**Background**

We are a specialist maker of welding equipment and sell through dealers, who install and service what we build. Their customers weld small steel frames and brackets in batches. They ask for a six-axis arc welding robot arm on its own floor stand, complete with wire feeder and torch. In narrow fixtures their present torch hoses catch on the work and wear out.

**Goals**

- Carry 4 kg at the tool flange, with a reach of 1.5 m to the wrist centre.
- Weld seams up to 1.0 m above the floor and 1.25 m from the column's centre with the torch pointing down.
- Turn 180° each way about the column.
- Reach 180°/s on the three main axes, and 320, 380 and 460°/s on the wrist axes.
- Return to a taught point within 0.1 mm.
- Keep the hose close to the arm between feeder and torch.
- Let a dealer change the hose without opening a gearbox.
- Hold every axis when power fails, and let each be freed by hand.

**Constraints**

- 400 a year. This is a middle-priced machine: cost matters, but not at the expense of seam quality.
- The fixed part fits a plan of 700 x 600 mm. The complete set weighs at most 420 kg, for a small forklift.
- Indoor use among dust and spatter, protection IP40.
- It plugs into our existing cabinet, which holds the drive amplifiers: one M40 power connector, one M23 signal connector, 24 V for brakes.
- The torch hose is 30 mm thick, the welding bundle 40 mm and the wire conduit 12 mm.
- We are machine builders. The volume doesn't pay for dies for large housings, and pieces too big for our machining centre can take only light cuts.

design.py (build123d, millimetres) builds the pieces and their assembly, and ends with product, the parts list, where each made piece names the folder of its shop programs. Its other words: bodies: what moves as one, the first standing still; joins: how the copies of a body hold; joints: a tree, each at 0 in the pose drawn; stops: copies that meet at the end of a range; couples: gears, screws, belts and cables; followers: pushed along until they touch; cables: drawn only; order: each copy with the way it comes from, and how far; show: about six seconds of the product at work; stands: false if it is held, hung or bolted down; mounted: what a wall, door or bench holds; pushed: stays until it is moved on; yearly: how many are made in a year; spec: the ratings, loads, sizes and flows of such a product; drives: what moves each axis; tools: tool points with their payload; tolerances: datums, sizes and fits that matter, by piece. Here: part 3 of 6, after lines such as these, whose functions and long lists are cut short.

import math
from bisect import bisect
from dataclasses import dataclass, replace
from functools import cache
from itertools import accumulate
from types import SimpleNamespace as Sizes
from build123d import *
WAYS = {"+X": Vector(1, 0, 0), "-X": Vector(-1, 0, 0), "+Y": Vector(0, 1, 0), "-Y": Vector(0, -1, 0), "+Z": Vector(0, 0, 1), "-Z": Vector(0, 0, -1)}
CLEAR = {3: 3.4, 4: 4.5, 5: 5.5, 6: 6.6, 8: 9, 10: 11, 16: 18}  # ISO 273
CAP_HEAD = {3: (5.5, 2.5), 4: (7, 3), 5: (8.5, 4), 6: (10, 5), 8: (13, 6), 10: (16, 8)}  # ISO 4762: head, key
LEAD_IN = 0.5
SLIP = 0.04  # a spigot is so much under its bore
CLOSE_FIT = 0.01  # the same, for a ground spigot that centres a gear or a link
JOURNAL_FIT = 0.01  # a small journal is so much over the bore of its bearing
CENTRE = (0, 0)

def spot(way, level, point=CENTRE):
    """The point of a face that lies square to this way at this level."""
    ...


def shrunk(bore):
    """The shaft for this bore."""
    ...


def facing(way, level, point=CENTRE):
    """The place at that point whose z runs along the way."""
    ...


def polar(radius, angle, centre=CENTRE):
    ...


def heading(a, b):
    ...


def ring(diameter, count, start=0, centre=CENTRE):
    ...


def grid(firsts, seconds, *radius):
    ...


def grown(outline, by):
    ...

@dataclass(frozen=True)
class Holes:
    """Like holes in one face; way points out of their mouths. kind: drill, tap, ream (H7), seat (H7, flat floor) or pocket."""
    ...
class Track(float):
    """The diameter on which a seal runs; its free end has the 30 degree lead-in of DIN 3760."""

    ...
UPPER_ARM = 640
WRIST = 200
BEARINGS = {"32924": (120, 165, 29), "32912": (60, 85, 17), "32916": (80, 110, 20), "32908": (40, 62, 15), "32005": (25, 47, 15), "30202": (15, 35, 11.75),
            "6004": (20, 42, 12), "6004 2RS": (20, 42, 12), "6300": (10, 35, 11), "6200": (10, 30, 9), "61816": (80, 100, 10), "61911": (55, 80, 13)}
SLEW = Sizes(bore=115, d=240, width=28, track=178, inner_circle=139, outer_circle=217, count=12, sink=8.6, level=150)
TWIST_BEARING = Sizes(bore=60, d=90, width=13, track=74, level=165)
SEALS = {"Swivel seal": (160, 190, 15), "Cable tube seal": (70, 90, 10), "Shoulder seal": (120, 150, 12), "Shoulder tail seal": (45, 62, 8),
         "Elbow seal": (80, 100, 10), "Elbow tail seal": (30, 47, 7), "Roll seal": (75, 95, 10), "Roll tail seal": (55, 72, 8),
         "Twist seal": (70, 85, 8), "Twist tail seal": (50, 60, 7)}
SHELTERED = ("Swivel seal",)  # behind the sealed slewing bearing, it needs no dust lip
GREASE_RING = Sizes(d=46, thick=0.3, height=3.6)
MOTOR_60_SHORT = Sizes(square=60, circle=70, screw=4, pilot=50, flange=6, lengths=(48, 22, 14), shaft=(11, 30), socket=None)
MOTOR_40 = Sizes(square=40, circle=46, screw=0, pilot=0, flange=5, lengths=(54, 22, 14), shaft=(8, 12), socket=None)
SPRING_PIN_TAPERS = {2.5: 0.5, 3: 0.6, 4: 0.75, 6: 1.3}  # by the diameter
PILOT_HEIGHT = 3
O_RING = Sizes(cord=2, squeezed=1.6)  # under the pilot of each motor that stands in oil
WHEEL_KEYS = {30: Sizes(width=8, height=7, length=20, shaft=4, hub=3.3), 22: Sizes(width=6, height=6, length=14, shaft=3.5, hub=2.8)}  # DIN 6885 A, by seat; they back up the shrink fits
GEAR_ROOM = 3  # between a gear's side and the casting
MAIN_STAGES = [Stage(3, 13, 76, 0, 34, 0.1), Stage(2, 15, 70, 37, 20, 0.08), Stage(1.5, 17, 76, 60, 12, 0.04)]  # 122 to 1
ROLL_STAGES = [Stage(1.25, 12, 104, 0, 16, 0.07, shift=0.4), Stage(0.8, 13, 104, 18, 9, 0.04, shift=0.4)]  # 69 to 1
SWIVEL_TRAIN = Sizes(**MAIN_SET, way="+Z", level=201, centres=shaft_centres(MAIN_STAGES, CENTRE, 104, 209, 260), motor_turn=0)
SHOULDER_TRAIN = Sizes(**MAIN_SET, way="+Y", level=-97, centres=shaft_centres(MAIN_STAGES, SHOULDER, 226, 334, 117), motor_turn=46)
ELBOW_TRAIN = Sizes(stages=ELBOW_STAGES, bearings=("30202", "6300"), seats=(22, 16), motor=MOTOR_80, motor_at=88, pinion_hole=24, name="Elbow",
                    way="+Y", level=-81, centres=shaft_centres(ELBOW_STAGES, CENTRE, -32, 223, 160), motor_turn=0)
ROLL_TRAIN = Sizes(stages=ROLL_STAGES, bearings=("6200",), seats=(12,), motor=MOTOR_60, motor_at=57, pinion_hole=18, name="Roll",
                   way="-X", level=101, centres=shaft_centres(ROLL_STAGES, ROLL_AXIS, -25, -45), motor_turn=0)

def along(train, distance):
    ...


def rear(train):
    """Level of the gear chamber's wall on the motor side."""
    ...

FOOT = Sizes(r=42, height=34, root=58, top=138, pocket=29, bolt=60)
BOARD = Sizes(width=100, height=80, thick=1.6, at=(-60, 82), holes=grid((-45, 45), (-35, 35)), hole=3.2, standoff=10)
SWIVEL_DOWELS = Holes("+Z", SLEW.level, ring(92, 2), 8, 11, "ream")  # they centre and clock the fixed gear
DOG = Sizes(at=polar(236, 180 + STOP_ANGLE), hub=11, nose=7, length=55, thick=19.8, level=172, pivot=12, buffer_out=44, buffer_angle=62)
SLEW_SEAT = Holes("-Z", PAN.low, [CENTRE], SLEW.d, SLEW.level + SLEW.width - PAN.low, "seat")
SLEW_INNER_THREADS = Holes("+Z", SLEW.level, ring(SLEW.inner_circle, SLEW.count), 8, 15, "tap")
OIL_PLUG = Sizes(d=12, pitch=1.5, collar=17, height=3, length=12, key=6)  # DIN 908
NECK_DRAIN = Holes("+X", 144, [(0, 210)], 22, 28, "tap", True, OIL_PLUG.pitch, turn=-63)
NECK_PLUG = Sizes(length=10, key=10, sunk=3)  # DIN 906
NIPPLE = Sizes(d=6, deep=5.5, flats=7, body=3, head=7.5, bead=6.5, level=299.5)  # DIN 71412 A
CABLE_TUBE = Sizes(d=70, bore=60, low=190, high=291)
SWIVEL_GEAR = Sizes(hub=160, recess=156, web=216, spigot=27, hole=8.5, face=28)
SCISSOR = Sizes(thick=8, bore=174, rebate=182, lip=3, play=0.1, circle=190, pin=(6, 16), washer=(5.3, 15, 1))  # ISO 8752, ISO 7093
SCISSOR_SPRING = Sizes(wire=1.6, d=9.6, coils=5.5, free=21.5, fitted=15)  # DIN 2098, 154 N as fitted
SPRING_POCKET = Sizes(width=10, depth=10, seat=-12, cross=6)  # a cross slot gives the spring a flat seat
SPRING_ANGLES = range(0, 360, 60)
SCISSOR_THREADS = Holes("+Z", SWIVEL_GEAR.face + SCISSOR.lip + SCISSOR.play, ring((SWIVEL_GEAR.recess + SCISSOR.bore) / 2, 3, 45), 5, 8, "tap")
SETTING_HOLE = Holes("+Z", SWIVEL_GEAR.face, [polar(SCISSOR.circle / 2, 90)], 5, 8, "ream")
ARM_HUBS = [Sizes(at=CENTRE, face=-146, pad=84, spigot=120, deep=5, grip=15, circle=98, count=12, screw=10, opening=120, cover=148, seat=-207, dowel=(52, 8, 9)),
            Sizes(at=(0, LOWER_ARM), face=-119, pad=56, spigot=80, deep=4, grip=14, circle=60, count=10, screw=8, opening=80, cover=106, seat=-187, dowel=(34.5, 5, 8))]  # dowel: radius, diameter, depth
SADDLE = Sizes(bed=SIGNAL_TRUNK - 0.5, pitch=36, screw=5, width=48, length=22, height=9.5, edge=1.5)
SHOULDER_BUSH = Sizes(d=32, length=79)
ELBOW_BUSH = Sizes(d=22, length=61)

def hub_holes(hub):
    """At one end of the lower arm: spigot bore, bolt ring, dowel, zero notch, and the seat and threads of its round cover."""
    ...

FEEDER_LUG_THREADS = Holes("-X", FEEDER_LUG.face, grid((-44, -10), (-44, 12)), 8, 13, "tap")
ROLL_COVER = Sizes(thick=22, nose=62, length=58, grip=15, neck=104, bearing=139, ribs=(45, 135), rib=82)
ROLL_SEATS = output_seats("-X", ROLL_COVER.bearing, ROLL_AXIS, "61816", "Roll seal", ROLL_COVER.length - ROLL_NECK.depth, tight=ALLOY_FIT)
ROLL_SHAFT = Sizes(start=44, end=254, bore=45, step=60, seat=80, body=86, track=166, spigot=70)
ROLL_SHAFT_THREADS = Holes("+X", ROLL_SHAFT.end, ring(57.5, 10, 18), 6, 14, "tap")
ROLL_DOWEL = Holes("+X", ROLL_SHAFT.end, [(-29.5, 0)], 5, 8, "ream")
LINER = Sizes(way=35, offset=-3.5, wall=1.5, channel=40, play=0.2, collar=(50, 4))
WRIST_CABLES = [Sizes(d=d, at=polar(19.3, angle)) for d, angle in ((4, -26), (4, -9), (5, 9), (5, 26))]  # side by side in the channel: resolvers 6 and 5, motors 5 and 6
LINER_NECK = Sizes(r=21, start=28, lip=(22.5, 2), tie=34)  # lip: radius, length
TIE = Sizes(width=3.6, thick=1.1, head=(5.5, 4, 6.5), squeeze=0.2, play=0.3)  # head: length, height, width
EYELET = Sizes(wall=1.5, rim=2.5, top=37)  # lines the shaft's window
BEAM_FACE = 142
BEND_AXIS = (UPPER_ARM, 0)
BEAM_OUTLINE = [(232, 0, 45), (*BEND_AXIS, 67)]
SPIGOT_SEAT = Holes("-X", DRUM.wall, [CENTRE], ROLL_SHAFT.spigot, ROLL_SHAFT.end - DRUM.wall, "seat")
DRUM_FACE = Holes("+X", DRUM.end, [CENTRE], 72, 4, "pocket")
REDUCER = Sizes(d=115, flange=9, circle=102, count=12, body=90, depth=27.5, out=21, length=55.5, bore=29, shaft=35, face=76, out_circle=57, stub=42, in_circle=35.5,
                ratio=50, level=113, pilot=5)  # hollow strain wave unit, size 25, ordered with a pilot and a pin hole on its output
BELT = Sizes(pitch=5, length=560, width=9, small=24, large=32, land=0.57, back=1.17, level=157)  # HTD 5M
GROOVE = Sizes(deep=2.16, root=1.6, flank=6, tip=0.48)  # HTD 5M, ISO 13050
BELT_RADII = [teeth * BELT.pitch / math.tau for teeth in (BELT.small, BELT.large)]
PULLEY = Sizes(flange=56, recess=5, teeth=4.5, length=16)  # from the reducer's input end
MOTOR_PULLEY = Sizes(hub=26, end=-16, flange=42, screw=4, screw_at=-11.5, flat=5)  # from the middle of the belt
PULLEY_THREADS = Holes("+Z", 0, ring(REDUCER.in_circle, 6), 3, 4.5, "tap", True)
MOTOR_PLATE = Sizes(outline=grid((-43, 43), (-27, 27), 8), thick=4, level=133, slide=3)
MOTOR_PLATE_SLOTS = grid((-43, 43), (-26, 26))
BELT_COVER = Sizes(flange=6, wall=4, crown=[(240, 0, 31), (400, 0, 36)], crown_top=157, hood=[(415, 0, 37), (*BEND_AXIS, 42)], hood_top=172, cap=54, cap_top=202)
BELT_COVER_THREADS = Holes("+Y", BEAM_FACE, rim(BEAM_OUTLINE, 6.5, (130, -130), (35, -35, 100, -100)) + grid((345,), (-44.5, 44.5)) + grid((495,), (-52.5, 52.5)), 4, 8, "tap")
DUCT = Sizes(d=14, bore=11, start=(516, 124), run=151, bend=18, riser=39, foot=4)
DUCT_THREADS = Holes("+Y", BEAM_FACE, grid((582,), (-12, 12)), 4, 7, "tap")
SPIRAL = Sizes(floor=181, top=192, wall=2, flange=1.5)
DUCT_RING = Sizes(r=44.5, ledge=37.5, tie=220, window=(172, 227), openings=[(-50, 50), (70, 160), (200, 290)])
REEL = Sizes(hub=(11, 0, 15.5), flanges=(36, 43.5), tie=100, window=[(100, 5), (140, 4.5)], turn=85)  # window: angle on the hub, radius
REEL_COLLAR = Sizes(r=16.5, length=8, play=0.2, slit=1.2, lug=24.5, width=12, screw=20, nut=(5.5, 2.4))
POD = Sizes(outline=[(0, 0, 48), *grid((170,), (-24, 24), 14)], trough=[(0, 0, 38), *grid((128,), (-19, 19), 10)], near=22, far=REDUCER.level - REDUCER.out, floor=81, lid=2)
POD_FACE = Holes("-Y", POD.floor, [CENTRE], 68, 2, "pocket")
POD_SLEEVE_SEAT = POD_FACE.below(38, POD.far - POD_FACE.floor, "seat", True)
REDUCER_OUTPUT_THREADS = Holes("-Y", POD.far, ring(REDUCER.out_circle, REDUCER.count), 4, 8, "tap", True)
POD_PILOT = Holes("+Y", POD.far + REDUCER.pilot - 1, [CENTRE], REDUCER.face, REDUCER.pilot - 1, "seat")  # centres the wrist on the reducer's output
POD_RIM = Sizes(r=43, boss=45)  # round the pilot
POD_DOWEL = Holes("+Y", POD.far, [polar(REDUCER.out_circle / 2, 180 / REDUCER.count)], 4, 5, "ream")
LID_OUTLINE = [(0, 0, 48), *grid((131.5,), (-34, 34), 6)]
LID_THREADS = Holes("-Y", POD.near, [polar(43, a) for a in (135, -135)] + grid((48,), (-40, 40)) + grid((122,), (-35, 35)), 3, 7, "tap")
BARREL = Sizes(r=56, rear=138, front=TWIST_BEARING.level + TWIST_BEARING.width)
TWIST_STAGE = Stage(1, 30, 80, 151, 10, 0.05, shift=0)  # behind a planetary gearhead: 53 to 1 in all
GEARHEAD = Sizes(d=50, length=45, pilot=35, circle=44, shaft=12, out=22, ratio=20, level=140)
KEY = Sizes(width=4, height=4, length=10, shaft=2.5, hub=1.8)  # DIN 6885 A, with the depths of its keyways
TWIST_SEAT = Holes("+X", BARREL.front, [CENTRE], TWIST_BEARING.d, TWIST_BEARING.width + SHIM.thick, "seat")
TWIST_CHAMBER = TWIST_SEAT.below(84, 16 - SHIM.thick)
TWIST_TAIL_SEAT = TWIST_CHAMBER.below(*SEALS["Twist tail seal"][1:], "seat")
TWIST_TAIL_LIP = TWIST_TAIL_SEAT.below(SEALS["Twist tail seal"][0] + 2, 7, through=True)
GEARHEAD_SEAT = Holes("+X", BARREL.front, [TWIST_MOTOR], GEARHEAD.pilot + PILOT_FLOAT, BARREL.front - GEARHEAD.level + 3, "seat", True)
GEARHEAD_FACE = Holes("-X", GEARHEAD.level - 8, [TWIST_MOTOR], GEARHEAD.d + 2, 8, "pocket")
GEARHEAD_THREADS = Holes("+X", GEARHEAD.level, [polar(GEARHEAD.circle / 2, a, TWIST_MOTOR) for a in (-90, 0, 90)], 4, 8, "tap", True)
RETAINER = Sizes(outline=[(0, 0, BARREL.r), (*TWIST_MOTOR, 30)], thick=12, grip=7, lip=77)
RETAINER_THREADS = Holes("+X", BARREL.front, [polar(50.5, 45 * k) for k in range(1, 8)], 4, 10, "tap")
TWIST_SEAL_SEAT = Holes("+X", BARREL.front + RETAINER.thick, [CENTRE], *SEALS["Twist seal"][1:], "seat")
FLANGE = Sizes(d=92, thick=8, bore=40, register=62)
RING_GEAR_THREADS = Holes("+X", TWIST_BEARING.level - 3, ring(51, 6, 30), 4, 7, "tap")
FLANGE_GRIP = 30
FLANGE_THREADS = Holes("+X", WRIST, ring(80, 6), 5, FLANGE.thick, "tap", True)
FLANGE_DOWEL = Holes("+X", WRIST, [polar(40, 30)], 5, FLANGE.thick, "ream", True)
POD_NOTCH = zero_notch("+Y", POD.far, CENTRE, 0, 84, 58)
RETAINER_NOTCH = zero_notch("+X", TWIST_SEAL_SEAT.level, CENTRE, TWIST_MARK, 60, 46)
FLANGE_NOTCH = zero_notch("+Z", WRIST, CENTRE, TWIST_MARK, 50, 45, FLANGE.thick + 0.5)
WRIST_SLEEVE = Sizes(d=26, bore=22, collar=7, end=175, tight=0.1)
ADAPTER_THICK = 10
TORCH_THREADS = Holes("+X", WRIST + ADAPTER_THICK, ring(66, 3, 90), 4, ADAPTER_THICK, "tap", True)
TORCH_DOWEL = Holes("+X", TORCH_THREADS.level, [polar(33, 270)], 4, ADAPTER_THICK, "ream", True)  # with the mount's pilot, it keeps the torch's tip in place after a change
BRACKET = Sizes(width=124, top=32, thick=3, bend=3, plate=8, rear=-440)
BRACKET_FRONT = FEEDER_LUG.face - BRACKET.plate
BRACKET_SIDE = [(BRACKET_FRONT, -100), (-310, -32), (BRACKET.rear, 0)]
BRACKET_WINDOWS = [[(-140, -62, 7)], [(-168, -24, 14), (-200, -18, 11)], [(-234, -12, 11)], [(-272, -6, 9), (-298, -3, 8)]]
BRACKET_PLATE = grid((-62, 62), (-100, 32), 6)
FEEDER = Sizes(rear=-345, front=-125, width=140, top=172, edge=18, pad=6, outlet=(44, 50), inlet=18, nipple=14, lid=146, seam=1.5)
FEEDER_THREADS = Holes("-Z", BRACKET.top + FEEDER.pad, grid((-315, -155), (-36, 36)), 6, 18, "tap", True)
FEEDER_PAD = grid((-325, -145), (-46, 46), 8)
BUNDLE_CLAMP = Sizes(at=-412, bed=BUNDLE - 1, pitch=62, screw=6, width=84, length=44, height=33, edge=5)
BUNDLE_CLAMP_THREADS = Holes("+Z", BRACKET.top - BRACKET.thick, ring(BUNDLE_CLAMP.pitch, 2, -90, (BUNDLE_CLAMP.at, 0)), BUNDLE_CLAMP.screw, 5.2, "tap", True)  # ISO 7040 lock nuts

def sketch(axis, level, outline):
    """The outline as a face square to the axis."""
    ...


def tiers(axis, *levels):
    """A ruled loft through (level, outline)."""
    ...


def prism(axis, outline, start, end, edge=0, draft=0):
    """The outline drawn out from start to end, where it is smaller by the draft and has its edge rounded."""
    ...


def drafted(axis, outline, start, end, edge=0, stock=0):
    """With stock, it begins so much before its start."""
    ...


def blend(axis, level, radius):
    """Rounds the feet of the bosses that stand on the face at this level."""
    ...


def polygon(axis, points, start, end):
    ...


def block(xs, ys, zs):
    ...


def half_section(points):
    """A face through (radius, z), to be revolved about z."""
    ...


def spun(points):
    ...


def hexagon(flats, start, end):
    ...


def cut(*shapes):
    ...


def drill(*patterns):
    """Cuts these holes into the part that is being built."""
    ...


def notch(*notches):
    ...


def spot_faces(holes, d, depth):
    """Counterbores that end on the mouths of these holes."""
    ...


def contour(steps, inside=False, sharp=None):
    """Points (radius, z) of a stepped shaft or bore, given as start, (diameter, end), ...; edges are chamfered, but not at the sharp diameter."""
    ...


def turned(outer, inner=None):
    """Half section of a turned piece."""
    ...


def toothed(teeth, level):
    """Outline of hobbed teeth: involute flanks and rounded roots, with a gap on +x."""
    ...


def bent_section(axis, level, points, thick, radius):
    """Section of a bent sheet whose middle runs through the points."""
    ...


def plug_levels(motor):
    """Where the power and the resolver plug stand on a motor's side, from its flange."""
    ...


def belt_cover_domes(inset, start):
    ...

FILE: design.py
def belt_cover_skin(stock=0):
    with BuildPart() as skin:
        add(drafted("Y", BEAM_OUTLINE, BEAM_FACE, BEAM_FACE + BELT_COVER.flange + 1, 2, stock))
        for dome in belt_cover_domes(0, BEAM_FACE + 1):
            add(dome)
        blend("Y", BEAM_FACE + BELT_COVER.flange + 1, 2)
    return skin.part


def belt_cover_room(reach=0):
    with BuildPart() as room:
        for dome in belt_cover_domes(BELT_COVER.wall, BEAM_FACE - reach):
            add(dome)
    return room.part


BELT_COVER_HOLES = BELT_COVER_THREADS.cleared(BELT_COVER.flange)
BELT_COVER_SINKS = spot_faces(BELT_COVER_HOLES, 8, 1)


def make_belt_cover():
    with BuildPart() as cover:
        add(belt_cover_skin())
        cut(belt_cover_room())
        drill(BELT_COVER_HOLES, BELT_COVER_SINKS)
    return cover.part


MOTOR_PLATE_MOTOR_THREADS = Holes("+Z", MOTOR_PLATE.thick, ring(MOTOR_60_SHORT.circle, 4, 45), MOTOR_60_SHORT.screw, MOTOR_PLATE.thick, "tap", True)
MOTOR_PLATE_OPENINGS = [[(0, 0, MOTOR_60_SHORT.pilot / 2 + 0.15)]] + [grid((a - MOTOR_PLATE.slide / 2, a + MOTOR_PLATE.slide / 2), (b,), CLEAR[4] / 2) for a, b in MOTOR_PLATE_SLOTS]


def make_motor_plate():
    """It slides in its slots to tension the belt."""
    with BuildPart() as plate:
        extrude(sketch("Z", 0, MOTOR_PLATE.outline), MOTOR_PLATE.thick, dir=(0, 0, 1))
        cut(*(prism("Z", opening, 0, MOTOR_PLATE.thick) for opening in MOTOR_PLATE_OPENINGS))
        drill(MOTOR_PLATE_MOTOR_THREADS)
    return plate.part


PULLEY_TIP = BELT_RADII[1] - BELT.land
PULLEY_STEPS = (-PULLEY.recess, (PULLEY.flange, PULLEY.teeth), (2 * PULLEY_TIP, PULLEY.length)), (-PULLEY.recess, (REDUCER.stub, 0), (REDUCER.bore, PULLEY.length))


def belt_teeth(count, tip):
    """Points round a pulley. For each groove: start, middle and end of its tip radius, its root radius and its other tip radius; then the middle of the land."""
    g = GROOVE
    root = (tip - g.deep + g.root, 0)
    aside = g.root + g.tip - root[0] * math.sin(math.radians(g.flank))
    corner = polar(math.sqrt((tip - g.tip) ** 2 - aside ** 2), g.flank, polar(aside, 90 + g.flank))
    crest = heading(CENTRE, corner)
    half = [polar(g.root, 90 + g.flank, root), *(polar(g.tip, a, corner) for a in (g.flank - 90, (g.flank - 90 + crest) / 2, crest))]
    groove = [(x, -y) for x, y in half[::-1]] + [(tip - g.deep, 0), *half, polar(tip, 180 / count)]
    return Sizes(root=root, corner=corner, grooves=[[Vector(*p).rotate(Axis.Z, 360 * k / count) for p in groove] for k in range(count)])


def belt_grooves(count, tip, start, end):
    """Cuts the grooves into the pulley that is being built."""
    grooves, edges = belt_teeth(count, tip).grooves, []
    for p, following in zip(grooves, grooves[1:] + grooves[:1]):
        edges += [Edge.make_three_point_arc(*p[:3]), Edge.make_line(*p[2:4]), Edge.make_three_point_arc(*p[3:6]), Edge.make_line(*p[5:7]), Edge.make_three_point_arc(*p[6:9]),
                  Edge.make_three_point_arc(*p[8:], following[0])]
    cut(Pos(0, 0, start) * Solid.extrude(Face(Wire.make_circle(tip + 2), [Wire(edges)]), (0, 0, end - start)))


def make_reducer_pulley():
    with BuildPart() as pulley:
        revolve(turned(*PULLEY_STEPS))
        belt_grooves(BELT.large, PULLEY_TIP, PULLEY.teeth, PULLEY.length)
        drill(PULLEY_THREADS.cleared(PULLEY.length))
    return pulley.part


def duct_course():
    """x, y and the way that the duct runs at each end of its bends."""
    d, (x, y), riser = DUCT, DUCT.start, UPPER_ARM - DUCT.riser
    return [(x, y, "+Y"), (x, d.run - d.bend, "+Y"), (x + d.bend, d.run, "+X"), (riser - d.bend, d.run, "+X"), (riser, d.run + d.bend, "+Y")]


# At a tie of the spiral, x points into the wall and y up from the floor; the resolver's cable lies under the motor's.
SPIRAL_CABLES = [(-d / 2, below + d / 2, d / 2) for below, d in ((0, WRIST_CABLES[0].d), (WRIST_CABLES[0].d, WRIST_CABLES[-1].d))]
SPIRAL_HEIGHT = sum(2 * r for *_, r in SPIRAL_CABLES)
TIE_POST = grid((SPIRAL.wall / 2,), (SPIRAL.wall / 2, SPIRAL_HEIGHT - SPIRAL.wall / 2), SPIRAL.wall / 2)
RING_TIE_PLACE = Pos(UPPER_ARM, SPIRAL.floor, 0) * Rot(0, -DUCT_RING.tie, 0) * Pos(DUCT_RING.r, 0, 0)
HUB_TIE_PLACE = Pos(spot("Y", SPIRAL.floor, REEL.hub)) * Rot(0, 180 - REEL.tie, 0) * Pos(-REEL.hub[2], 0, 0)
REEL_THREAD = Holes("+Z", REEL_COLLAR.nut[1] - REEL_COLLAR.width / 2, [(REEL_COLLAR.screw, WRIST_SLEEVE.end - REEL_COLLAR.length / 2)], 3, REEL_COLLAR.nut[1], "tap", True)  # the nut's
REEL_HOLE = REEL_THREAD.cleared(REEL_COLLAR.width - REEL_THREAD.depth)


def tie_post(place):
    """Slots the wall that is being built above and below a post for the tie."""
    half, slot = TIE.width / 2 + TIE.play, TIE.thick + TIE.play
    cut(place * block((-slot, SPIRAL.wall + slot), (-SPIRAL.flange, SPIRAL_HEIGHT + slot), (-half, half)))
    add(place * prism("Z", TIE_POST, -half, half))


def ring_sector(angles, start, end):
    first, last = angles
    return polygon("Y", [BEND_AXIS, *(polar(2 * DUCT_RING.r, a, BEND_AXIS) for a in (first, (first + last) / 2, last))], start, end)


def make_cable_duct():
    s, g, course = SPIRAL, DUCT_RING, duct_course()
    under, top, outside = s.floor - s.flange, s.top + s.flange, g.r + s.wall
    with BuildPart() as duct:
        add(facing("+Y", 0, BEND_AXIS) * spun([(g.ledge, under), (g.r, under), (g.r, BEAM_FACE), (outside, BEAM_FACE), (outside, top), (g.r, top), (g.r, s.floor), (g.ledge, s.floor)]))
        cut(ring_sector(g.window, under, s.floor) & prism("Y", [(*BEND_AXIS, g.r)], under, s.floor), *(ring_sector(opening, BEAM_FACE, under) for opening in g.openings))
        tie_post(RING_TIE_PLACE)
        with BuildLine() as path:
            for a, b in zip(course, course[1:]):
                Line(a[:2], b[:2]) if a[2] == b[2] else TangentArc(a[:2], b[:2], tangent=WAYS[a[2]])
        extrude(sketch("Y", BEAM_FACE, [(*p, 6) for p in DUCT_THREADS.points]), DUCT.foot, dir=(0, 1, 0))
        for d, mode in ((DUCT.d, Mode.ADD), (DUCT.bore, Mode.SUBTRACT)):
            sweep(sketch("Y", DUCT.start[1], [(DUCT.start[0], 0, d / 2)]), path.wire(), mode=mode)
        drill(DUCT_THREADS.cleared(DUCT.foot))
    return duct.part


def make_cable_reel():
    """Its slit collar sits on the end of the wrist sleeve."""
    s, c, seat = SPIRAL, REEL_COLLAR, WRIST_SLEEVE.end
    start, bore, lower, upper = seat - c.length, WRIST_SLEEVE.bore / 2, *REEL.flanges
    window = [(0, 0, bore), *((*polar(REEL.hub[2] + 3, angle, REEL.hub), r) for angle, r in REEL.window)]
    with BuildPart() as reel:
        add([prism("Y", [(0, 0, c.r)], start, s.floor), prism("Y", [(0, 0, lower)], s.floor - s.flange, s.floor), block((0, c.lug), (start, seat), (-c.width / 2, c.width / 2))])
        cut(prism("Y", [(0, 0, (WRIST_SLEEVE.d + c.play) / 2)], start, seat), prism("Y", window, seat, s.floor))
        cut(block((0, c.lug), (start, seat), (-c.slit / 2, c.slit / 2)), block((0, c.lug), (seat, seat + c.slit), (-c.lug, c.lug)))
        add([prism("Y", [REEL.hub], s.floor, s.top), prism("Y", [(0, 0, upper)], s.top, s.top + s.flange)])
        cut(prism("Y", grown([REEL.hub], -s.wall), s.floor, s.top + s.flange))
        tie_post(HUB_TIE_PLACE)
        drill(REEL_HOLE)
        cut(REEL_THREAD.mating().places()[0] * hexagon(c.nut[0] + c.play, 0, c.nut[1]))
    return reel.part


def wrist_skin(stock=0):
    ridge = 1.5 * bool(stock)
    near, far, rim, end = POD.near - stock, POD.far + stock, POD_PILOT.level + stock, BARREL.front + stock
    with BuildPart() as skin:
        add(tiers("Y", (POD.near - 6, POD.outline), (POD.far - 10, POD.outline), (POD.far + 6, grown(POD.outline, -8))))
        add(polygon("X", [(near, -60), (near - ridge, 0), (near, 60), (far, 60), (far + ridge, 0), (far, -60)], -60, 200), mode=Mode.INTERSECT)
        add(prism("Y", [(0, 0, POD_RIM.boss)], POD.floor, rim + 5) & polygon("X", [(near, -60), (near, 60), (rim, 60), (rim + ridge, 0), (rim, -60)], -60, 60))
        add(facing("+X", 0) * spun([(0, BARREL.rear - 4), (BARREL.r - 7, BARREL.rear - 2), (BARREL.r, BARREL.rear + 5), (BARREL.r, 190), (0, 190)]))
        cut(polygon("Y", [(end, -60), (end + ridge, 0), (end, 60), (220, 60), (220, -60)], -70, 120))
    return skin.part


def wrist_room(reach=0):
    return drafted("Y", POD.trough, POD.near, POD.floor, 3, reach)


GEARHEAD_HOLES = GEARHEAD_THREADS.cleared(BARREL.front + RETAINER.grip - 1 - GEARHEAD.level)


def make_wrist_body():
    """A trough for motor 6 on the bend reducer's output, and the barrel of the hollow flange."""
    with BuildPart() as wrist:
        add(wrist_skin())
        cut(wrist_room(), block((-60, BARREL.rear), (-70, POD.near), (-70, 70)))
        cut(prism("Y", POD.outline, POD.far, POD_PILOT.level) - prism("Y", [(0, 0, POD_RIM.r)], POD.far, POD_PILOT.level))
        drill(POD_PILOT, POD_DOWEL, POD_FACE, POD_SLEEVE_SEAT, REDUCER_OUTPUT_THREADS.cleared(POD_SLEEVE_SEAT.depth), LID_THREADS)
        drill(TWIST_SEAT, TWIST_CHAMBER, TWIST_TAIL_SEAT, TWIST_TAIL_LIP, GEARHEAD_SEAT, GEARHEAD_FACE, GEARHEAD_HOLES, RETAINER_THREADS)
        notch(POD_NOTCH)
    return wrist.part


def make_wrist_lid():
    with BuildPart() as lid:
        extrude(sketch("Y", POD.near, LID_OUTLINE), POD.lid, dir=(0, -1, 0))
        drill(LID_THREADS.cleared(POD.lid))
    return lid.part


WRIST_SLEEVE_STEPS = ((POD_FACE.floor, (POD_SLEEVE_SEAT.d + WRIST_SLEEVE.tight, POD_FACE.floor + WRIST_SLEEVE.collar), (WRIST_SLEEVE.d, WRIST_SLEEVE.end)),
                      (POD_FACE.floor, (WRIST_SLEEVE.bore, WRIST_SLEEVE.end)))


def make_wrist_sleeve():
    """Keeps the cable off the reducer's spinning input shaft."""
    with BuildPart() as sleeve:
        revolve(turned(*WRIST_SLEEVE_STEPS))
    return sleeve.part


RETAINER_HOLES = [RETAINER_THREADS.cleared(RETAINER.grip), replace(GEARHEAD_HOLES, depth=RETAINER.grip - 1)]
RETAINER_SINKS = [spot_faces(h, 8, TWIST_SEAL_SEAT.level - h.level) for h in RETAINER_HOLES]
RETAINER_LIP = TWIST_SEAL_SEAT.below(RETAINER.lip, TWIST_SEAL_SEAT.floor - BARREL.front, through=True)


def make_bearing_retainer():
    with BuildPart() as retainer:
        extrude(sketch("X", BARREL.front, RETAINER.outline), RETAINER.thick, dir=(1, 0, 0))
        drill(TWIST_SEAL_SEAT, RETAINER_LIP, *RETAINER_HOLES, *RETAINER_SINKS)
        notch(RETAINER_NOTCH)
    return retainer.part


def on_lathe(holes):
    """Holes along a link's x, in a turned piece whose own axis is z."""
    return replace(holes, way=holes.way[0] + "Z")


FLANGE_STEPS = ((RING_GEAR_THREADS.level, (TWIST_BEARING.bore, BARREL.front), (Track(SEALS["Twist seal"][0]), WRIST - FLANGE.thick), (FLANGE.d, WRIST)),
                (RING_GEAR_THREADS.level, (FLANGE.bore, WRIST - 3), (FLANGE.register, WRIST)))
FLANGE_HOLES = [on_lathe(h) for h in (spot_faces(RING_GEAR_THREADS.cleared(FLANGE_GRIP), 8, 5), RING_GEAR_THREADS.cleared(FLANGE_GRIP), FLANGE_THREADS, FLANGE_DOWEL)]


def make_tool_flange():
    with BuildPart() as flange:
        revolve(turned(*FLANGE_STEPS))
        drill(*FLANGE_HOLES)
        notch(FLANGE_NOTCH)
    return flange.part


ADAPTER_STEPS = (WRIST - 2.5, (FLANGE.register - SLIP, WRIST), (FLANGE.d, TORCH_THREADS.level)), (WRIST - 2.5, (FLANGE.bore, TORCH_THREADS.level))
ADAPTER_HOLES = [on_lathe(h) for h in (FLANGE_THREADS.cleared(ADAPTER_THICK), TORCH_THREADS, TORCH_DOWEL, replace(FLANGE_DOWEL, level=TORCH_THREADS.level, depth=ADAPTER_THICK, d=5.1, kind="drill"))]
COUNTERSINK = 11.2  # ISO 10642 M5


def make_torch_adapter():
    with BuildPart() as adapter:
        revolve(turned(*ADAPTER_STEPS))
        drill(*ADAPTER_HOLES)
        cut(*(place * spun([(0, 0), (COUNTERSINK / 2, 0), (0, -COUNTERSINK / 2)]) for place in ADAPTER_HOLES[0].places()))
    return adapter.part


# ---------------------------------------------------------------- gears and shafts: z runs along the train, toward the motor
def gear_blank(outer, inner, teeth, holes=(), key=None, keyseat=None, pockets=()):
    """The toothed land is the one with the teeth's tip diameter. A wheel with a key has a keyway; a shaft has a keyseat."""
    k = [land[0] for land in outer[1:]].index(teeth.tip) + 1
    return Sizes(outer=outer, inner=inner, teeth=teeth, start=outer[k - 1][1] if k > 1 else outer[0], end=outer[k][1], holes=holes, key=key, keyseat=keyseat,
                 keyway=key and inner[1][0] / 2 + key.hub, pockets=pockets)


def keyseat(train, k):
    """On +x of the wheel's seat, just clear of the pinion."""
    if key := WHEEL_KEYS.get(train.seats[k]):
        level, run = train.seats[k] / 2, (key.length - key.width) / 2
        centre = train.stages[k + 1].start + LEAD_IN + key.length / 2
        return Sizes(key=key, level=level, floor=level - key.shaft, at=(0, centre), outline=grid((0,), (centre - run, centre + run), key.width / 2))


def pinion_shaft(train, k):
    """Pinion of stage k between its two journals, with the seat of the next stage's wheel."""
    stage, (journal, _, width), wheel_seat = train.stages[k], BEARINGS[train.bearings[k]], train.seats[k]
    wall, teeth = train.stages[-1].end + GEAR_ROOM, train.stages[k].teeth("pinion")
    journal += JOURNAL_FIT * (2 if journal > 20 else 1)
    return gear_blank((-GEAR_ROOM - width, (journal, -GEAR_ROOM), (wheel_seat, stage.start - 1), (teeth.tip, train.stages[k + 1].start), (shrunk(wheel_seat), wall),
                       (journal, wall + width)), None, teeth, keyseat=keyseat(train, k))


def plain_wheel(stage, bore):
    return gear_blank((stage.start, (stage.teeth("wheel").tip, stage.end)), (stage.start, (bore, stage.end)), stage.teeth("wheel"), key=WHEEL_KEYS.get(bore))


def cross_hole(motor, d, nose):
    """For the pin, half way down the socket that begins at nose, through a shank or shaft of this diameter."""
    return Holes("+X", d / 2, [(0, nose + motor.socket[1] / 2)], motor.pin[0], d, through=True)


def motor_pinion(train):
    """Its shank is chilled and slid into the warmed end of the motor's shaft, with the cross holes in line. The pin is driven with the shaft in a V-block, so no force goes through the motor's bearings."""
    stage, (shank, deep), nose = train.stages[-1], train.motor.socket, train.motor_at - train.motor.shaft[1]
    return gear_blank((stage.start - 1, (stage.teeth("pinion").tip, nose), (shrunk(shank), nose + deep - 1)), None, stage.teeth("pinion"), [cross_hole(train.motor, shrunk(shank), nose)])


def output_gear(train, hub, hub_bearing, tail_bearing, tail_seal, bore):
    """Gear, hub for the lower arm and tail in one, between two taper roller bearings; the harness runs through it."""
    stage, (tail, _, tail_width), (lip, _, lip_width) = train.stages[0], BEARINGS[tail_bearing], SEALS[tail_seal]
    bolts, wall = hub_holes(hub).bolts, train.stages[-1].end + GEAR_ROOM
    start, end = bolts.level - train.level, wall + tail_width + lip_width + 5
    outer = (start, (hub.spigot - SLIP, start + hub.deep + 1), (hub.spigot, -GEAR_ROOM - BEARINGS[hub_bearing][2]), (hub.spigot + 3 * JOURNAL_FIT, -GEAR_ROOM), (hub.spigot + 12, 0),
             (stage.teeth("wheel").tip, stage.end), (tail + 8, wall), (tail + 2 * JOURNAL_FIT, wall + tail_width), (Track(lip), end))
    holes = [replace(h, way="-Z", level=start, points=[(x - hub.at[0], hub.at[1] - z) for x, z in h.points]) for h in (bolts, hub_holes(hub).dowel)]
    return gear_blank(outer, (start, (bore, end)), stage.teeth("wheel"), holes)


def round_the_gear(*points):
    """Points, given outward from the springs' circle and along it, for each spring."""
    return [[polar(b, turn + 90, polar(SCISSOR.circle / 2 + a, turn)) for a, b in points] for turn in SPRING_ANGLES]

SCISSOR_PIN_HOLES = Holes("+Z", SWIVEL_GEAR.face + SCISSOR.thick, [p for p, in round_the_gear((0, SPRING_POCKET.seat + SCISSOR_SPRING.fitted + SCISSOR.pin[0] / 2))], SCISSOR.pin[0], SCISSOR.thick, through=True)
SPRING_SLOTS = {  # by width; a pocket takes its spring at free length and the pin, and the ring is then wound back
    SPRING_POCKET.width: round_the_gear((0, SPRING_POCKET.seat + SPRING_POCKET.width / 2 + 1), (0, SPRING_POCKET.seat + SCISSOR_SPRING.free + SCISSOR.pin[0] / 2)),
    SPRING_POCKET.cross: round_the_gear(*grid((-SPRING_POCKET.width / 2, SPRING_POCKET.width / 2), (SPRING_POCKET.seat + SPRING_POCKET.cross / 2,)))}


def swivel_gear():
    """Bolted to the base through the slewing bearing's inner ring."""
    stage, g, down = MAIN_STAGES[0], SWIVEL_GEAR, -SWIVEL_TRAIN.level
    foot, top = SLEW_SEAT.floor + down, SCISSOR_THREADS.level
    outer = (foot - g.spigot, (SLEW.bore - CLOSE_FIT, foot), (Track(g.hub), 0), (stage.teeth("wheel").tip, g.face), (SCISSOR.bore - SLIP, top))
    inner = (foot - g.spigot, (CABLE_TUBE.bore, CABLE_TUBE.low + down), (CABLE_TUBE.d, g.web + down), (g.recess, top))
    holes = [Holes("+Z", g.web + down, SLEW_INNER_THREADS.points, g.hole, g.web - SLEW_SEAT.floor, through=True), replace(SWIVEL_DOWELS.mating(), level=foot - g.spigot), SCISSOR_THREADS, SETTING_HOLE]
    return gear_blank(outer, inner, stage.teeth("wheel"), holes, pockets=[[(*p, width / 2) for p in run] for width, runs in SPRING_SLOTS.items() for run in runs])


def scissor_ring():
    teeth, start, end = MAIN_STAGES[0].teeth("wheel"), SWIVEL_GEAR.face, SCISSOR_PIN_HOLES.level
    return gear_blank((start, (teeth.tip, end)), (start, (SCISSOR.bore, start + SCISSOR.lip), (SCISSOR.rebate, end)), teeth, [SCISSOR_PIN_HOLES, replace(SETTING_HOLE, level=end, depth=SCISSOR.thick, through=True)])


def twist_ring_gear():
    stage, start = TWIST_STAGE, BARREL.rear
    outer = (start, (Track(SEALS["Twist tail seal"][0]), stage.start), (stage.teeth("wheel").tip, stage.end), (68, TWIST_BEARING.level))
    return gear_blank(outer, (start, (FLANGE.bore, RING_GEAR_THREADS.level - 0.2), (TWIST_BEARING.bore + CLOSE_FIT, TWIST_BEARING.level)), stage.teeth("wheel"), [on_lathe(RING_GEAR_THREADS)])


GEARS = {
    "swivel_gear": swivel_gear(),
    "scissor_ring": scissor_ring(),
    "shoulder_gear": output_gear(SHOULDER_TRAIN, ARM_HUBS[0], "32924", "32912", "Shoulder tail seal", SHOULDER_BUSH.d),
    "elbow_gear": output_gear(ELBOW_TRAIN, ARM_HUBS[1], "32916", "32908", "Elbow tail seal", ELBOW_BUSH.d),
    "roll_gear": plain_wheel(ROLL_STAGES[0], ROLL_SHAFT.seat),
    "twist_ring_gear": twist_ring_gear(),
    "twist_pinion": gear_blank((TWIST_STAGE.start - 1, (TWIST_STAGE.teeth("pinion").tip, TWIST_STAGE.end + 1)), (TWIST_STAGE.start - 1, (GEARHEAD.shaft, TWIST_STAGE.end + 1)),
                               TWIST_STAGE.teeth("pinion"), key=KEY),
}
for train in (SWIVEL_TRAIN, ELBOW_TRAIN, ROLL_TRAIN):
    GEARS[f"{train.name.lower()}_motor_pinion"] = motor_pinion(train)
    for k, pace in enumerate(("slow", "fast")[:len(train.seats)]):
        GEARS[f"{train.name.lower()}_{pace}_pinion"] = pinion_shaft(train, k)
        GEARS[f"{train.name.lower()}_{pace}_gear"] = plain_wheel(train.stages[k + 1], train.seats[k])


def gear(name):
    blank = GEARS[name]
    with BuildPart() as wheel:
        extrude(toothed(blank.teeth, blank.start), blank.end - blank.start, dir=(0, 0, 1))
        profile = contour(blank.outer, sharp=blank.teeth.tip)
        crest = profile.index((blank.teeth.tip / 2, blank.start))
        for hub in filter(None, (profile[:crest], profile[crest + 2:])):
            revolve(half_section([(0, hub[0][1]), *hub, (0, hub[-1][1])]))
        if blank.inner:
            revolve(half_section([(0, blank.inner[0]), *contour(blank.inner, True), (0, blank.inner[-1][1])]), mode=Mode.SUBTRACT)
        if blank.keyway:
            cut(block((0, blank.keyway), (-blank.key.width / 2, blank.key.width / 2), (blank.start, blank.end)))
        if blank.keyseat:
            cut(prism("X", blank.keyseat.outline, blank.keyseat.floor, blank.keyseat.level + 1))
        for pocket in blank.pockets:
            cut(prism("Z", pocket, blank.end, blank.end - SPRING_POCKET.depth))
        drill(*blank.holes)
    return wheel.part


def make_swivel_gear():
    return gear("swivel_gear")


def make_scissor_ring():
    return gear("scissor_ring")


def make_scissor_spring():
    s = SCISSOR_SPRING
    return flat_ring(s.d - 2 * s.wire, s.d, s.fitted)


def make_shoulder_gear():
    return gear("shoulder_gear")


def make_elbow_gear():
    return gear("elbow_gear")


def make_roll_gear():
    return gear("roll_gear")


def make_twist_ring_gear():
    return gear("twist_ring_gear")


def make_twist_pinion():
    return gear("twist_pinion")


def make_main_slow_pinion():
    return gear("main_slow_pinion")


def make_main_slow_gear():
    return gear("main_slow_gear")


def make_main_fast_pinion():
    return gear("main_fast_pinion")


def make_main_fast_gear():
    return gear("main_fast_gear")


def make_main_motor_pinion():
    return gear("main_motor_pinion")


def make_elbow_slow_pinion():
    return gear("elbow_slow_pinion")


def make_elbow_slow_gear():
    return gear("elbow_slow_gear")


def make_elbow_fast_pinion():
    return gear("elbow_fast_pinion")


def make_elbow_fast_gear():
    return gear("elbow_fast_gear")


def make_elbow_motor_pinion():
    return gear("elbow_motor_pinion")


def make_roll_slow_pinion():
    return gear("roll_slow_pinion")


def make_roll_slow_gear():
    return gear("roll_slow_gear")


def make_roll_motor_pinion():
    return gear("roll_motor_pinion")


CABLE_TUBE_STEPS = (CABLE_TUBE.low, (shrunk(CABLE_TUBE.d), SWIVEL_GEAR.web), (Track(CABLE_TUBE.d), CABLE_TUBE.high)), (CABLE_TUBE.low, (CABLE_TUBE.bore, CABLE_TUBE.high))


def make_cable_tube():
    """The harness's dry way through the oil of axis 1."""
    with BuildPart() as tube:
        revolve(turned(*CABLE_TUBE_STEPS))
    return tube.part


ROLL_SHAFT_STEPS = ((ROLL_SHAFT.start, (Track(BEARINGS["61911"][0] + 2 * JOURNAL_FIT), rear(ROLL_TRAIN)), (ROLL_SHAFT.step, along(ROLL_TRAIN, ROLL_STAGES[0].end)), (shrunk(ROLL_SHAFT.seat), ROLL_TRAIN.level),
                     (ROLL_SHAFT.body, ROLL_COVER.bearing), (BEARINGS["61816"][0] + 2 * JOURNAL_FIT, ROLL_SEATS[0].floor), (Track(SEALS["Roll seal"][0]), ROLL_SHAFT.track), (SPIGOT_SEAT.d - SLIP, ROLL_SHAFT.end)),
                    (ROLL_SHAFT.start, (ROLL_SHAFT.bore, ROLL_SHAFT.end)))
ROLL_SHAFT_WINDOW = grid((-7, 7), (198, 222), 7)  # the wrist's cables leave here, where the shaft is thinner than the seal's lip


def make_roll_shaft():
    with BuildPart() as shaft:
        revolve(turned(*ROLL_SHAFT_STEPS))
        cut(prism("X", ROLL_SHAFT_WINDOW, 0, ROLL_SHAFT.body))
        drill(on_lathe(ROLL_SHAFT_THREADS), on_lathe(ROLL_DOWEL))
    return shaft.part


def make_hose_liner():
    n, (collar, lip), neck = LINER, LINER.collar, LINER_NECK
    start, r, channel_end = ROLL_SHAFT.start - lip, (ROLL_SHAFT.bore - n.play) / 2, max(z + r for _, z, r in ROLL_SHAFT_WINDOW)
    with BuildPart() as liner:
        revolve(half_section([(0, start), (collar / 2, start), (collar / 2, ROLL_SHAFT.start), (r, ROLL_SHAFT.start), (r, DRUM_FACE.floor), (0, DRUM_FACE.floor)]))
        add(prism("Z", [(n.offset, 0, neck.lip[0])], neck.start, neck.start + neck.lip[1]))
        with BuildSketch(Plane.XY.offset(neck.start)):
            Polygon(CENTRE, polar(collar, -n.channel), polar(collar, n.channel), align=None)
            with Locations((n.offset, 0)):
                Circle(n.way / 2 + n.wall, mode=Mode.SUBTRACT)
        extrude(amount=channel_end - neck.start, mode=Mode.SUBTRACT)
        add(prism("Z", [(n.offset, 0, neck.r)], neck.start, start))
        cut(prism("Z", [(n.offset, 0, n.way / 2)], neck.start, DRUM_FACE.floor))
        fillet([e for e in liner.edges().filter_by(GeomType.CIRCLE) if abs(e.radius - n.way / 2) < 1e-6], 1)
        cut(*(prism("Z", [(*c.at, c.d / 2)], neck.start, start) for c in WRIST_CABLES))
    return liner.part


def make_window_eyelet():
    e, neck = EYELET, grown(ROLL_SHAFT_WINDOW, -LINER.play / 2)
    with BuildPart() as eyelet:
        add(prism("X", grown(ROLL_SHAFT_WINDOW, e.rim), 0, e.top, 1))
        cut(prism("Z", [(0, 0, ROLL_SHAFT.spigot / 2)], ROLL_SHAFT.track, ROLL_SHAFT.end))
        add(prism("X", neck, 0, e.top))
        cut(prism("Z", [(0, 0, ROLL_SHAFT.bore / 2)], ROLL_SHAFT.track, ROLL_SHAFT.end), prism("X", grown(neck, -e.wall), 0, e.top))
        fillet(eyelet.faces().sort_by(Axis.X)[-1].inner_wires()[0].edges(), e.wall)
    return eyelet.part


# ---------------------------------------------------------------- feeder bracket
FEEDER_HOLES = FEEDER_THREADS.cleared(FEEDER.pad + BRACKET.thick)


def make_feeder_bracket():
    b = BRACKET
    side, top = (b.width - b.thick) / 2, b.top - b.thick / 2
    with BuildPart() as bracket:
        extrude(bent_section("X", b.rear, [(-side, -110), (-side, top), (side, top), (side, -110)], b.thick, b.bend), BRACKET_FRONT - b.rear, dir=(1, 0, 0))
        cut(polygon("Y", BRACKET_SIDE + [(b.rear, -120), (BRACKET_FRONT, -120)], -b.width, b.width), *(prism("Y", w, -b.width, b.width) for w in BRACKET_WINDOWS))
        drill(FEEDER_HOLES, BUNDLE_CLAMP_THREADS.cleared(BRACKET.thick))
    return bracket.part


def make_bracket_plate():
    with BuildPart() as plate:
        extrude(sketch("X", BRACKET_FRONT, BRACKET_PLATE), BRACKET.plate, dir=(1, 0, 0))
        drill(FEEDER_LUG_THREADS.cleared(BRACKET.plate))
    return plate.part


def make_feeder_insulator():
    with BuildPart() as pad:
        extrude(sketch("Z", BRACKET.top, FEEDER_PAD), FEEDER.pad, dir=(0, 0, 1))
        drill(FEEDER_HOLES)
    return pad.part


# ---------------------------------------------------------------- cable clamps: two like jaws, whose bed is a little under the cable
def jaw_outline(c):
    return [(s * (c.width / 2 - r), y, r) for s in (-1, 1) for y, r in ((1.5, 1.5), (c.height - c.edge, c.edge))]


def jaw_holes(c):
    return Holes("+Y", c.height, ring(c.pitch, 2), CLEAR[c.screw], c.height, through=True)


def clamp_jaw(c):
    with BuildPart() as jaw:
        extrude(sketch("Z", -c.length / 2, jaw_outline(c)), c.length, dir=(0, 0, 1))
        Cylinder(c.bed / 2, c.length, mode=Mode.SUBTRACT)
        drill(jaw_holes(c))
    return jaw.part


def make_bundle_clamp():
    return clamp_jaw(BUNDLE_CLAMP)


def make_cable_saddle():
    return clamp_jaw(SADDLE)


# ---------------------------------------------------------------- bought parts
def shank(d, length):
    return [(0, -length), (d / 2 - 0.1 * d, -length), (d / 2, 0.1 * d - length)]


def socket_head(profile, key, deep):
    """A turned fastener with a hexagon socket in its top."""
    with BuildPart() as screw:
        revolve(half_section(profile))
        cut(hexagon(key, profile[-1][1] - deep, profile[-1][1]))
    return screw.part


@cache
def cap_screw(d, length):
    head, key = CAP_HEAD[d]
    return socket_head([*shank(d, length), (d / 2, 0), (head / 2, 0), (head / 2, 0.9 * d), (head / 2 - 0.1 * d, d), (0, d)], key, 0.55 * d)


@cache
def button_screw(d, length):
    head, key = {3: (2.85, 2), 5: (4.75, 3), 6: (5.25, 4)}[d]
    return socket_head([*shank(d, length), (d / 2, 0), (head, 0), (head, 0.1 * d), (0.8 * head, 0.36 * d), (0.48 * head, 0.55 * d), (0, 0.55 * d)], key, 0.35 * d)


@cache
def countersunk_screw(d, length):
    return socket_head([*shank(d, length), (d / 2, (d - COUNTERSINK) / 2), (COUNTERSINK / 2, 0), (0, 0)], 3, 2)


def make_base_bolt():
    with BuildPart() as bolt:
        revolve(half_section([*shank(16, FOOT.bolt), (8, 0), (0, 0)]))
        add(hexagon(24, 0, 10))
    return bolt.part


def lathed(points):
    with BuildPart() as part:
        revolve(half_section(points))
    return part.part


@cache
def flat_ring(bore, d, thick):
    return lathed([(bore / 2, 0), (d / 2, 0), (d / 2, thick), (bore / 2, thick)])


def make_base_washer():
    return flat_ring(17, 30, 3)


@cache
def o_ring(d):
    with BuildPart() as rubber:
        Torus((d - O_RING.cord) / 2, O_RING.cord / 2)
    return rubber.part


@cache
def dowel(d, length):
    return lathed([(0, 0), (0.4 * d, 0), (d / 2, 0.1 * d), (d / 2, length - 0.1 * d), (0.4 * d, length), (0, length)])


def diamond_pin(d, length):
    """Its upper half is relieved along x, so that it locates across x only."""
    foot, head = (d + 0.02) / 2, (d - 0.02) / 2  # p6, f7
    with BuildPart() as pin:
        revolve(half_section([(0, 0), (0.4 * d, 0), (foot, 0.1 * d), (foot, length / 2), (head, length / 2), (head, length - 0.1 * d), (0.4 * d, length), (0, length)]))
        cut(*(polygon("Z", [(0, -0.6 * d), (side * 0.4 * d, 0), (0, 0.6 * d), (side * d, 0.6 * d), (side * d, -0.6 * d)], length / 2, length) for side in (-1, 1)))
    return pin.part


@cache
def spring_pin(d, length):
    """ISO 8752, as fitted, from z = 0 down; its slot lies along the load."""
    r, wall = d / 2, d / 5
    with BuildPart() as pin:
        with Locations((0, 0, -length / 2)):
            Cylinder(r, length)
            chamfer(pin.edges().filter_by(GeomType.CIRCLE), SPRING_PIN_TAPERS[d], wall / 2)
            Cylinder(r - wall, length, mode=Mode.SUBTRACT)
        with Locations((0, -r, -length / 2)):
            Box(0.12 * d, d, length, mode=Mode.SUBTRACT)
    return pin.part


def make_grease_nipple():
    n = NIPPLE
    head = [(0, 0), (n.d / 2, 0), (2.45, 1.4), (2.45, 2.8), (n.bead / 2, 3.8), (n.bead / 2, 4.9), (1.6, n.head), (0, n.head)]
    with BuildPart() as nipple:
        Cylinder(n.d / 2, n.deep, align=(Align.CENTER, Align.CENTER, Align.MAX))
        chamfer(nipple.edges().group_by(Axis.Z)[0], 0.6)
        with BuildSketch():
            RegularPolygon(n.flats / 2, 6, major_radius=False, rotation=30)
        extrude(amount=n.body)
        revolve(half_section([(r, n.body + z) for r, z in head]))
        with Locations((0, 0, n.body + n.head)):
            Cylinder(1, 1, mode=Mode.SUBTRACT)
            with Locations((0, 0, -0.9)):
                Sphere(0.9)  # the ball that closes it
        with Locations((0, 0, -n.deep)):
            Cylinder(1.25, n.deep + n.body, align=(Align.CENTER, Align.CENTER, Align.MIN), mode=Mode.SUBTRACT)
    return nipple.part


def make_grease_ring():
    """Clamped on z = 0; its rim runs on the face of the bearing's cup."""
    g, bore = GREASE_RING, BEARINGS["32005"][0] + 2 * SLIP
    return lathed([(bore / 2, 0), (g.d / 2, 0), (g.d / 2, g.height), (g.d / 2 - g.thick, g.height), (g.d / 2 - g.thick, g.thick), (bore / 2, g.thick)])


def make_oil_plug():
    p = OIL_PLUG
    return socket_head([*shank(p.d, p.length), (p.d / 2, 0), (p.collar / 2, 0), (p.collar / 2, p.height), (0, p.height)], p.key, 7)


def make_neck_plug():
    return socket_head([*shank(NECK_DRAIN.d, NECK_PLUG.length), (NECK_DRAIN.d / 2, 0), (0, 0)], NECK_PLUG.key, 5)


def make_dog_pivot():
    r = (DOG.pivot - SLIP) / 2
    return socket_head([*shank(10, 16), (5, 0), (r, 0), (r, 20), (9, 20), (9, 28), (0, 28)], 6, 4.9)


def buffer(b):
    return flat_ring(b.bore + 0.1, b.d, b.height)


def capped_buffer(b):
    r, roof = b.bore / 2 + 0.05, b.height - b.cap
    return lathed([(r, 0), (b.d / 2, 0), (b.d / 2, roof), (b.d / 2 - b.cap, b.height), (0, b.height), (0, roof), (r, roof)])


def buffer_post(b):
    return dowel(b.bore + 2 * JOURNAL_FIT, b.post)


def make_standoff():
    with BuildPart() as standoff:
        revolve(half_section([*shank(3, 6), (1.5, -0.75), (1.2, -0.75), (1.2, 0), (0, 0)]))
        add(Rot(0, 0, 30) * hexagon(5.5, 0, BOARD.standoff))
        drill(Holes("+Z", BOARD.standoff, [CENTRE], 3, 6, through=True))
    return standoff.part


@cache
def bearing_ring(name, which):
    """The outer ring's back lies on z = 0. The rollers or balls go with the inner ring."""
    bore, d, width = BEARINGS[name]
    r, h = bore / 2, (d - bore) / 2
    shares = lambda *points: [(r + a * h, b * width) for a, b in points]
    with BuildPart() as race:
        if name[0] == "3" and which == "outer":
            revolve(half_section(shares((0.6, 0), (0.96, 0), (1, 0.04), (1, 0.78), (0.86, 0.78))))
        elif name[0] == "3":
            revolve(half_section(shares((0, 0.02), (0.26, 0.02), (0.26, 0.12), (0.48, 0.86), (0.5, 0.86), (0.5, 1), (0.04, 1), (0, 0.96))))
            roller = Pos(r + 0.73 * h, 0, 0.39 * width) * Rot(0, math.degrees(math.atan2(h, 3 * width)), 0) * Pos(-0.2 * h - 0.03, 0, -0.29 * width) * Solid.make_cylinder(0.2 * h, 0.58 * width)
            with PolarLocations(0, int(math.tau * (r + h / 2) / (0.52 * h))):
                add(roller)
        else:
            edge, land = (1, 0.72) if which == "outer" else (0, 0.3)
            revolve(half_section(shares((edge, 0), (land, 0), (land, 1), (edge, 1))))
            if which == "outer":
                with Locations((0, 0, width / 2)):
                    Torus(r + h / 2, 0.3 * h + 0.03, mode=Mode.SUBTRACT)
                for near, far in [(0.04, 0.12), (0.88, 0.96)] * name.endswith("2RS"):
                    revolve(half_section(shares((0.31, near), (land, near), (land, far), (0.31, far))))
            else:
                with Locations((0, 0, width / 2)), PolarLocations(r + h / 2, int(math.tau * (r + h / 2) / (1.1 * h))):
                    Sphere(0.3 * h)
    return race.part


def crossed_roller_ring(b, which):
    edge, face = (b.d / 2, b.track / 2 + 0.25) if which == "outer" else (b.bore / 2, b.track / 2 - 0.25)
    middle, v, roller = b.width / 2, 0.27 * b.width, b.track / 2 + (0.25 if which == "outer" else 0.2)
    track = [(face, middle - v), (roller + v, middle), (face, middle + v)]
    return half_section([(edge, 0), (face, 0), *track, (face, b.width), (edge, b.width)])


def slewing_ring(which):
    holes = Holes("-Z", 0, ring(SLEW.outer_circle if which == "outer" else SLEW.inner_circle, SLEW.count), CLEAR[8], SLEW.width, through=True)
    with BuildPart() as race:
        revolve(crossed_roller_ring(SLEW, which))
        drill(holes, *[replace(holes, d=14, depth=SLEW.sink)] * (which == "outer"))
    return race.part


def twist_bearing_ring(which):
    with BuildPart() as race:
        revolve(crossed_roller_ring(TWIST_BEARING, which))
    return race.part


def shaft_seal(name):
    """DIN 3760 A, or AS with a dust lip; the air side lies on z = 0."""
    bore, d, width = SEALS[name]
    dust_lip = [(0.16, 0.22), (0, 0.08), (0, 0.02)] * (name not in SHELTERED)
    section = [(0.93, 0), (1, 0.1), (1, 1), (0.78, 1), (0.76, 0.28), (0.4, 0.28), (0.36, 0.5), (0.48, 0.72), (0.36, 0.95), (0.2, 0.95), (0, 0.76), (0, 0.66), (0.2, 0.34), *dust_lip, (0.22, 0)]
    return lathed([(bore / 2 + a * (d - bore) / 2, b * width) for a, b in section])


def motor_part(m, which):
    """One part of a servomotor. Its flange lies on z = 0 and its shaft points down."""
    ends, half, shaft = [0, *accumulate(m.lengths)], m.square / 2, m.shaft[0] / 2
    nick, magnets, disc, resolver = 0.3 * m.square, 0.6 * half, 0.72 * half, 0.4 * half
    stack, disc_at = (m.flange + 4, ends[1] - 6), (ends[1] + 1, ends[1] + 5)
    octagon = lambda n: [p for a, b in ((1, 1), (-1, 1), (-1, -1), (1, -1)) for p in [(a * half, b * (half - n)), (a * (half - n), b * half)][::a * b]]
    with BuildPart() as part:
        if which == "rotor":
            revolve(turned((-m.shaft[1], (2 * shaft, stack[0] + 0.3), (2 * magnets - 1, stack[1] - 0.3), (2 * shaft, disc_at[0]), (2 * disc - 1, disc_at[1]), (2 * shaft, ends[2] + 1), (2 * resolver + 5, ends[3] - 5))))
            if m.socket:
                drill(Holes("-Z", -m.shaft[1], [CENTRE], *m.socket, "seat"), cross_hole(m, m.shaft[0], -m.shaft[1]))
            elif m.screw:
                cut(block((MOTOR_PULLEY.flat, half), (-half, half), (-m.shaft[1], -2 * PILOT_HEIGHT)))
            return part.part
        k = ("stator", "brake", "resolver").index(which)
        add(polygon("Z", octagon(nick), ends[k], ends[k + 1]))
        if which == "stator" and m.screw:
            add([polygon("Z", octagon(4), 0, m.flange), prism("Z", [(0, 0, (m.pilot - SLIP) / 2)], -PILOT_HEIGHT, 0)])
            drill(Holes("+Z", m.flange, ring(m.circle, 4, 45), CLEAR[m.screw], m.flange, through=True))
        room, span = ((magnets, stack), (disc, (ends[1], disc_at[1] + 0.3)), (resolver + 3, (ends[2], ends[3] - 3)))[k]
        cut(prism("Z", [(0, 0, shaft + 0.04)], -PILOT_HEIGHT, ends[2]))
        cut(prism("Z", [(0, 0, room)], *span))
        if k:  # round socket
            drill(Holes("+Y", half, [(0, plug_levels(m)[k - 1])], PLUG.pin, PLUG.deep, "pocket"))
    return part.part


PLUG = Sizes(pin=9, deep=4, d=17, length=26)
WRIST_PLUG = Sizes(pin=PLUG.pin, deep=PLUG.deep, d=13, length=6)


def motor_plug(p):
    return lathed([(0, -p.deep), (p.pin / 2, -p.deep), (p.pin / 2, 0), (p.d / 2, 0), (p.d / 2, 0.7 * p.length), (0.4 * p.d, p.length), (0, p.length)])


def make_gearhead_housing():
    """Its face lies on z = 0 and its shaft points up."""
    g, r = GEARHEAD, GEARHEAD.shaft / 2 + 0.04
    with BuildPart() as case:
        revolve(half_section([(r, PILOT_HEIGHT), ((g.pilot - SLIP) / 2, PILOT_HEIGHT), ((g.pilot - SLIP) / 2, 0), (g.d / 2, 0), (g.d / 2, -g.length), (r, -g.length), (r, -34), (19, -34), (19, -12), (r, -12)]))
        drill(Holes("+Z", 0, ring(g.circle, 4), GEARHEAD_THREADS.d, GEARHEAD_THREADS.depth, through=True))
    return case.part


def make_gearhead_carrier():
    g, key = GEARHEAD, KEY_PLACE * parallel_key(KEY)
    with BuildPart() as carrier:
        revolve(turned((MOTOR_40.shaft[1] - g.length + 0.3, (37, -12.3), (g.shaft + JOURNAL_FIT, g.out))))
        cut(key)
    return carrier.part


KEY_PLACE = facing("+X", GEARHEAD.shaft / 2 - KEY.shaft, (0, TWIST_STAGE.start + TWIST_STAGE.width / 2 - GEARHEAD.level)) * Rot(0, 0, 90)


def parallel_key(k):
    with BuildPart() as key:
        with BuildSketch():
            SlotOverall(k.length, k.width)
        extrude(amount=k.height)
    return key.part


def wheel_key(train):
    s = keyseat(train, 0)
    return train.shafts[1] * facing("+X", s.floor, s.at) * Rot(0, 0, 90) * parallel_key(s.key)


def make_motor_pulley():
    """z = 0 is the middle of the belt."""
    p, tip, half = MOTOR_PULLEY, BELT_RADII[0] - BELT.land, BELT.width / 2 + 1
    with BuildPart() as pulley:
        revolve(turned((p.end, (p.hub, -half - 1.5), (p.flange, -half), (2 * tip, half), (p.flange, half + 1.5)), (p.end, (MOTOR_60_SHORT.shaft[0] + SLIP / 2, half + 1.5))))
        belt_grooves(BELT.small, tip, -half, half)
        drill(SET_SCREW_THREAD)
    return pulley.part


SET_SCREW_THREAD = Holes("+X", MOTOR_PULLEY.hub / 2, [(0, MOTOR_PULLEY.screw_at)], MOTOR_PULLEY.screw, MOTOR_PULLEY.hub / 2 - MOTOR_PULLEY.flat, "tap", True)


def make_set_screw():
    d = SET_SCREW_THREAD.d
    return socket_head([*shank(d, SET_SCREW_THREAD.depth), (d / 2, 0), (0, 0)], d / 2, 2.5)
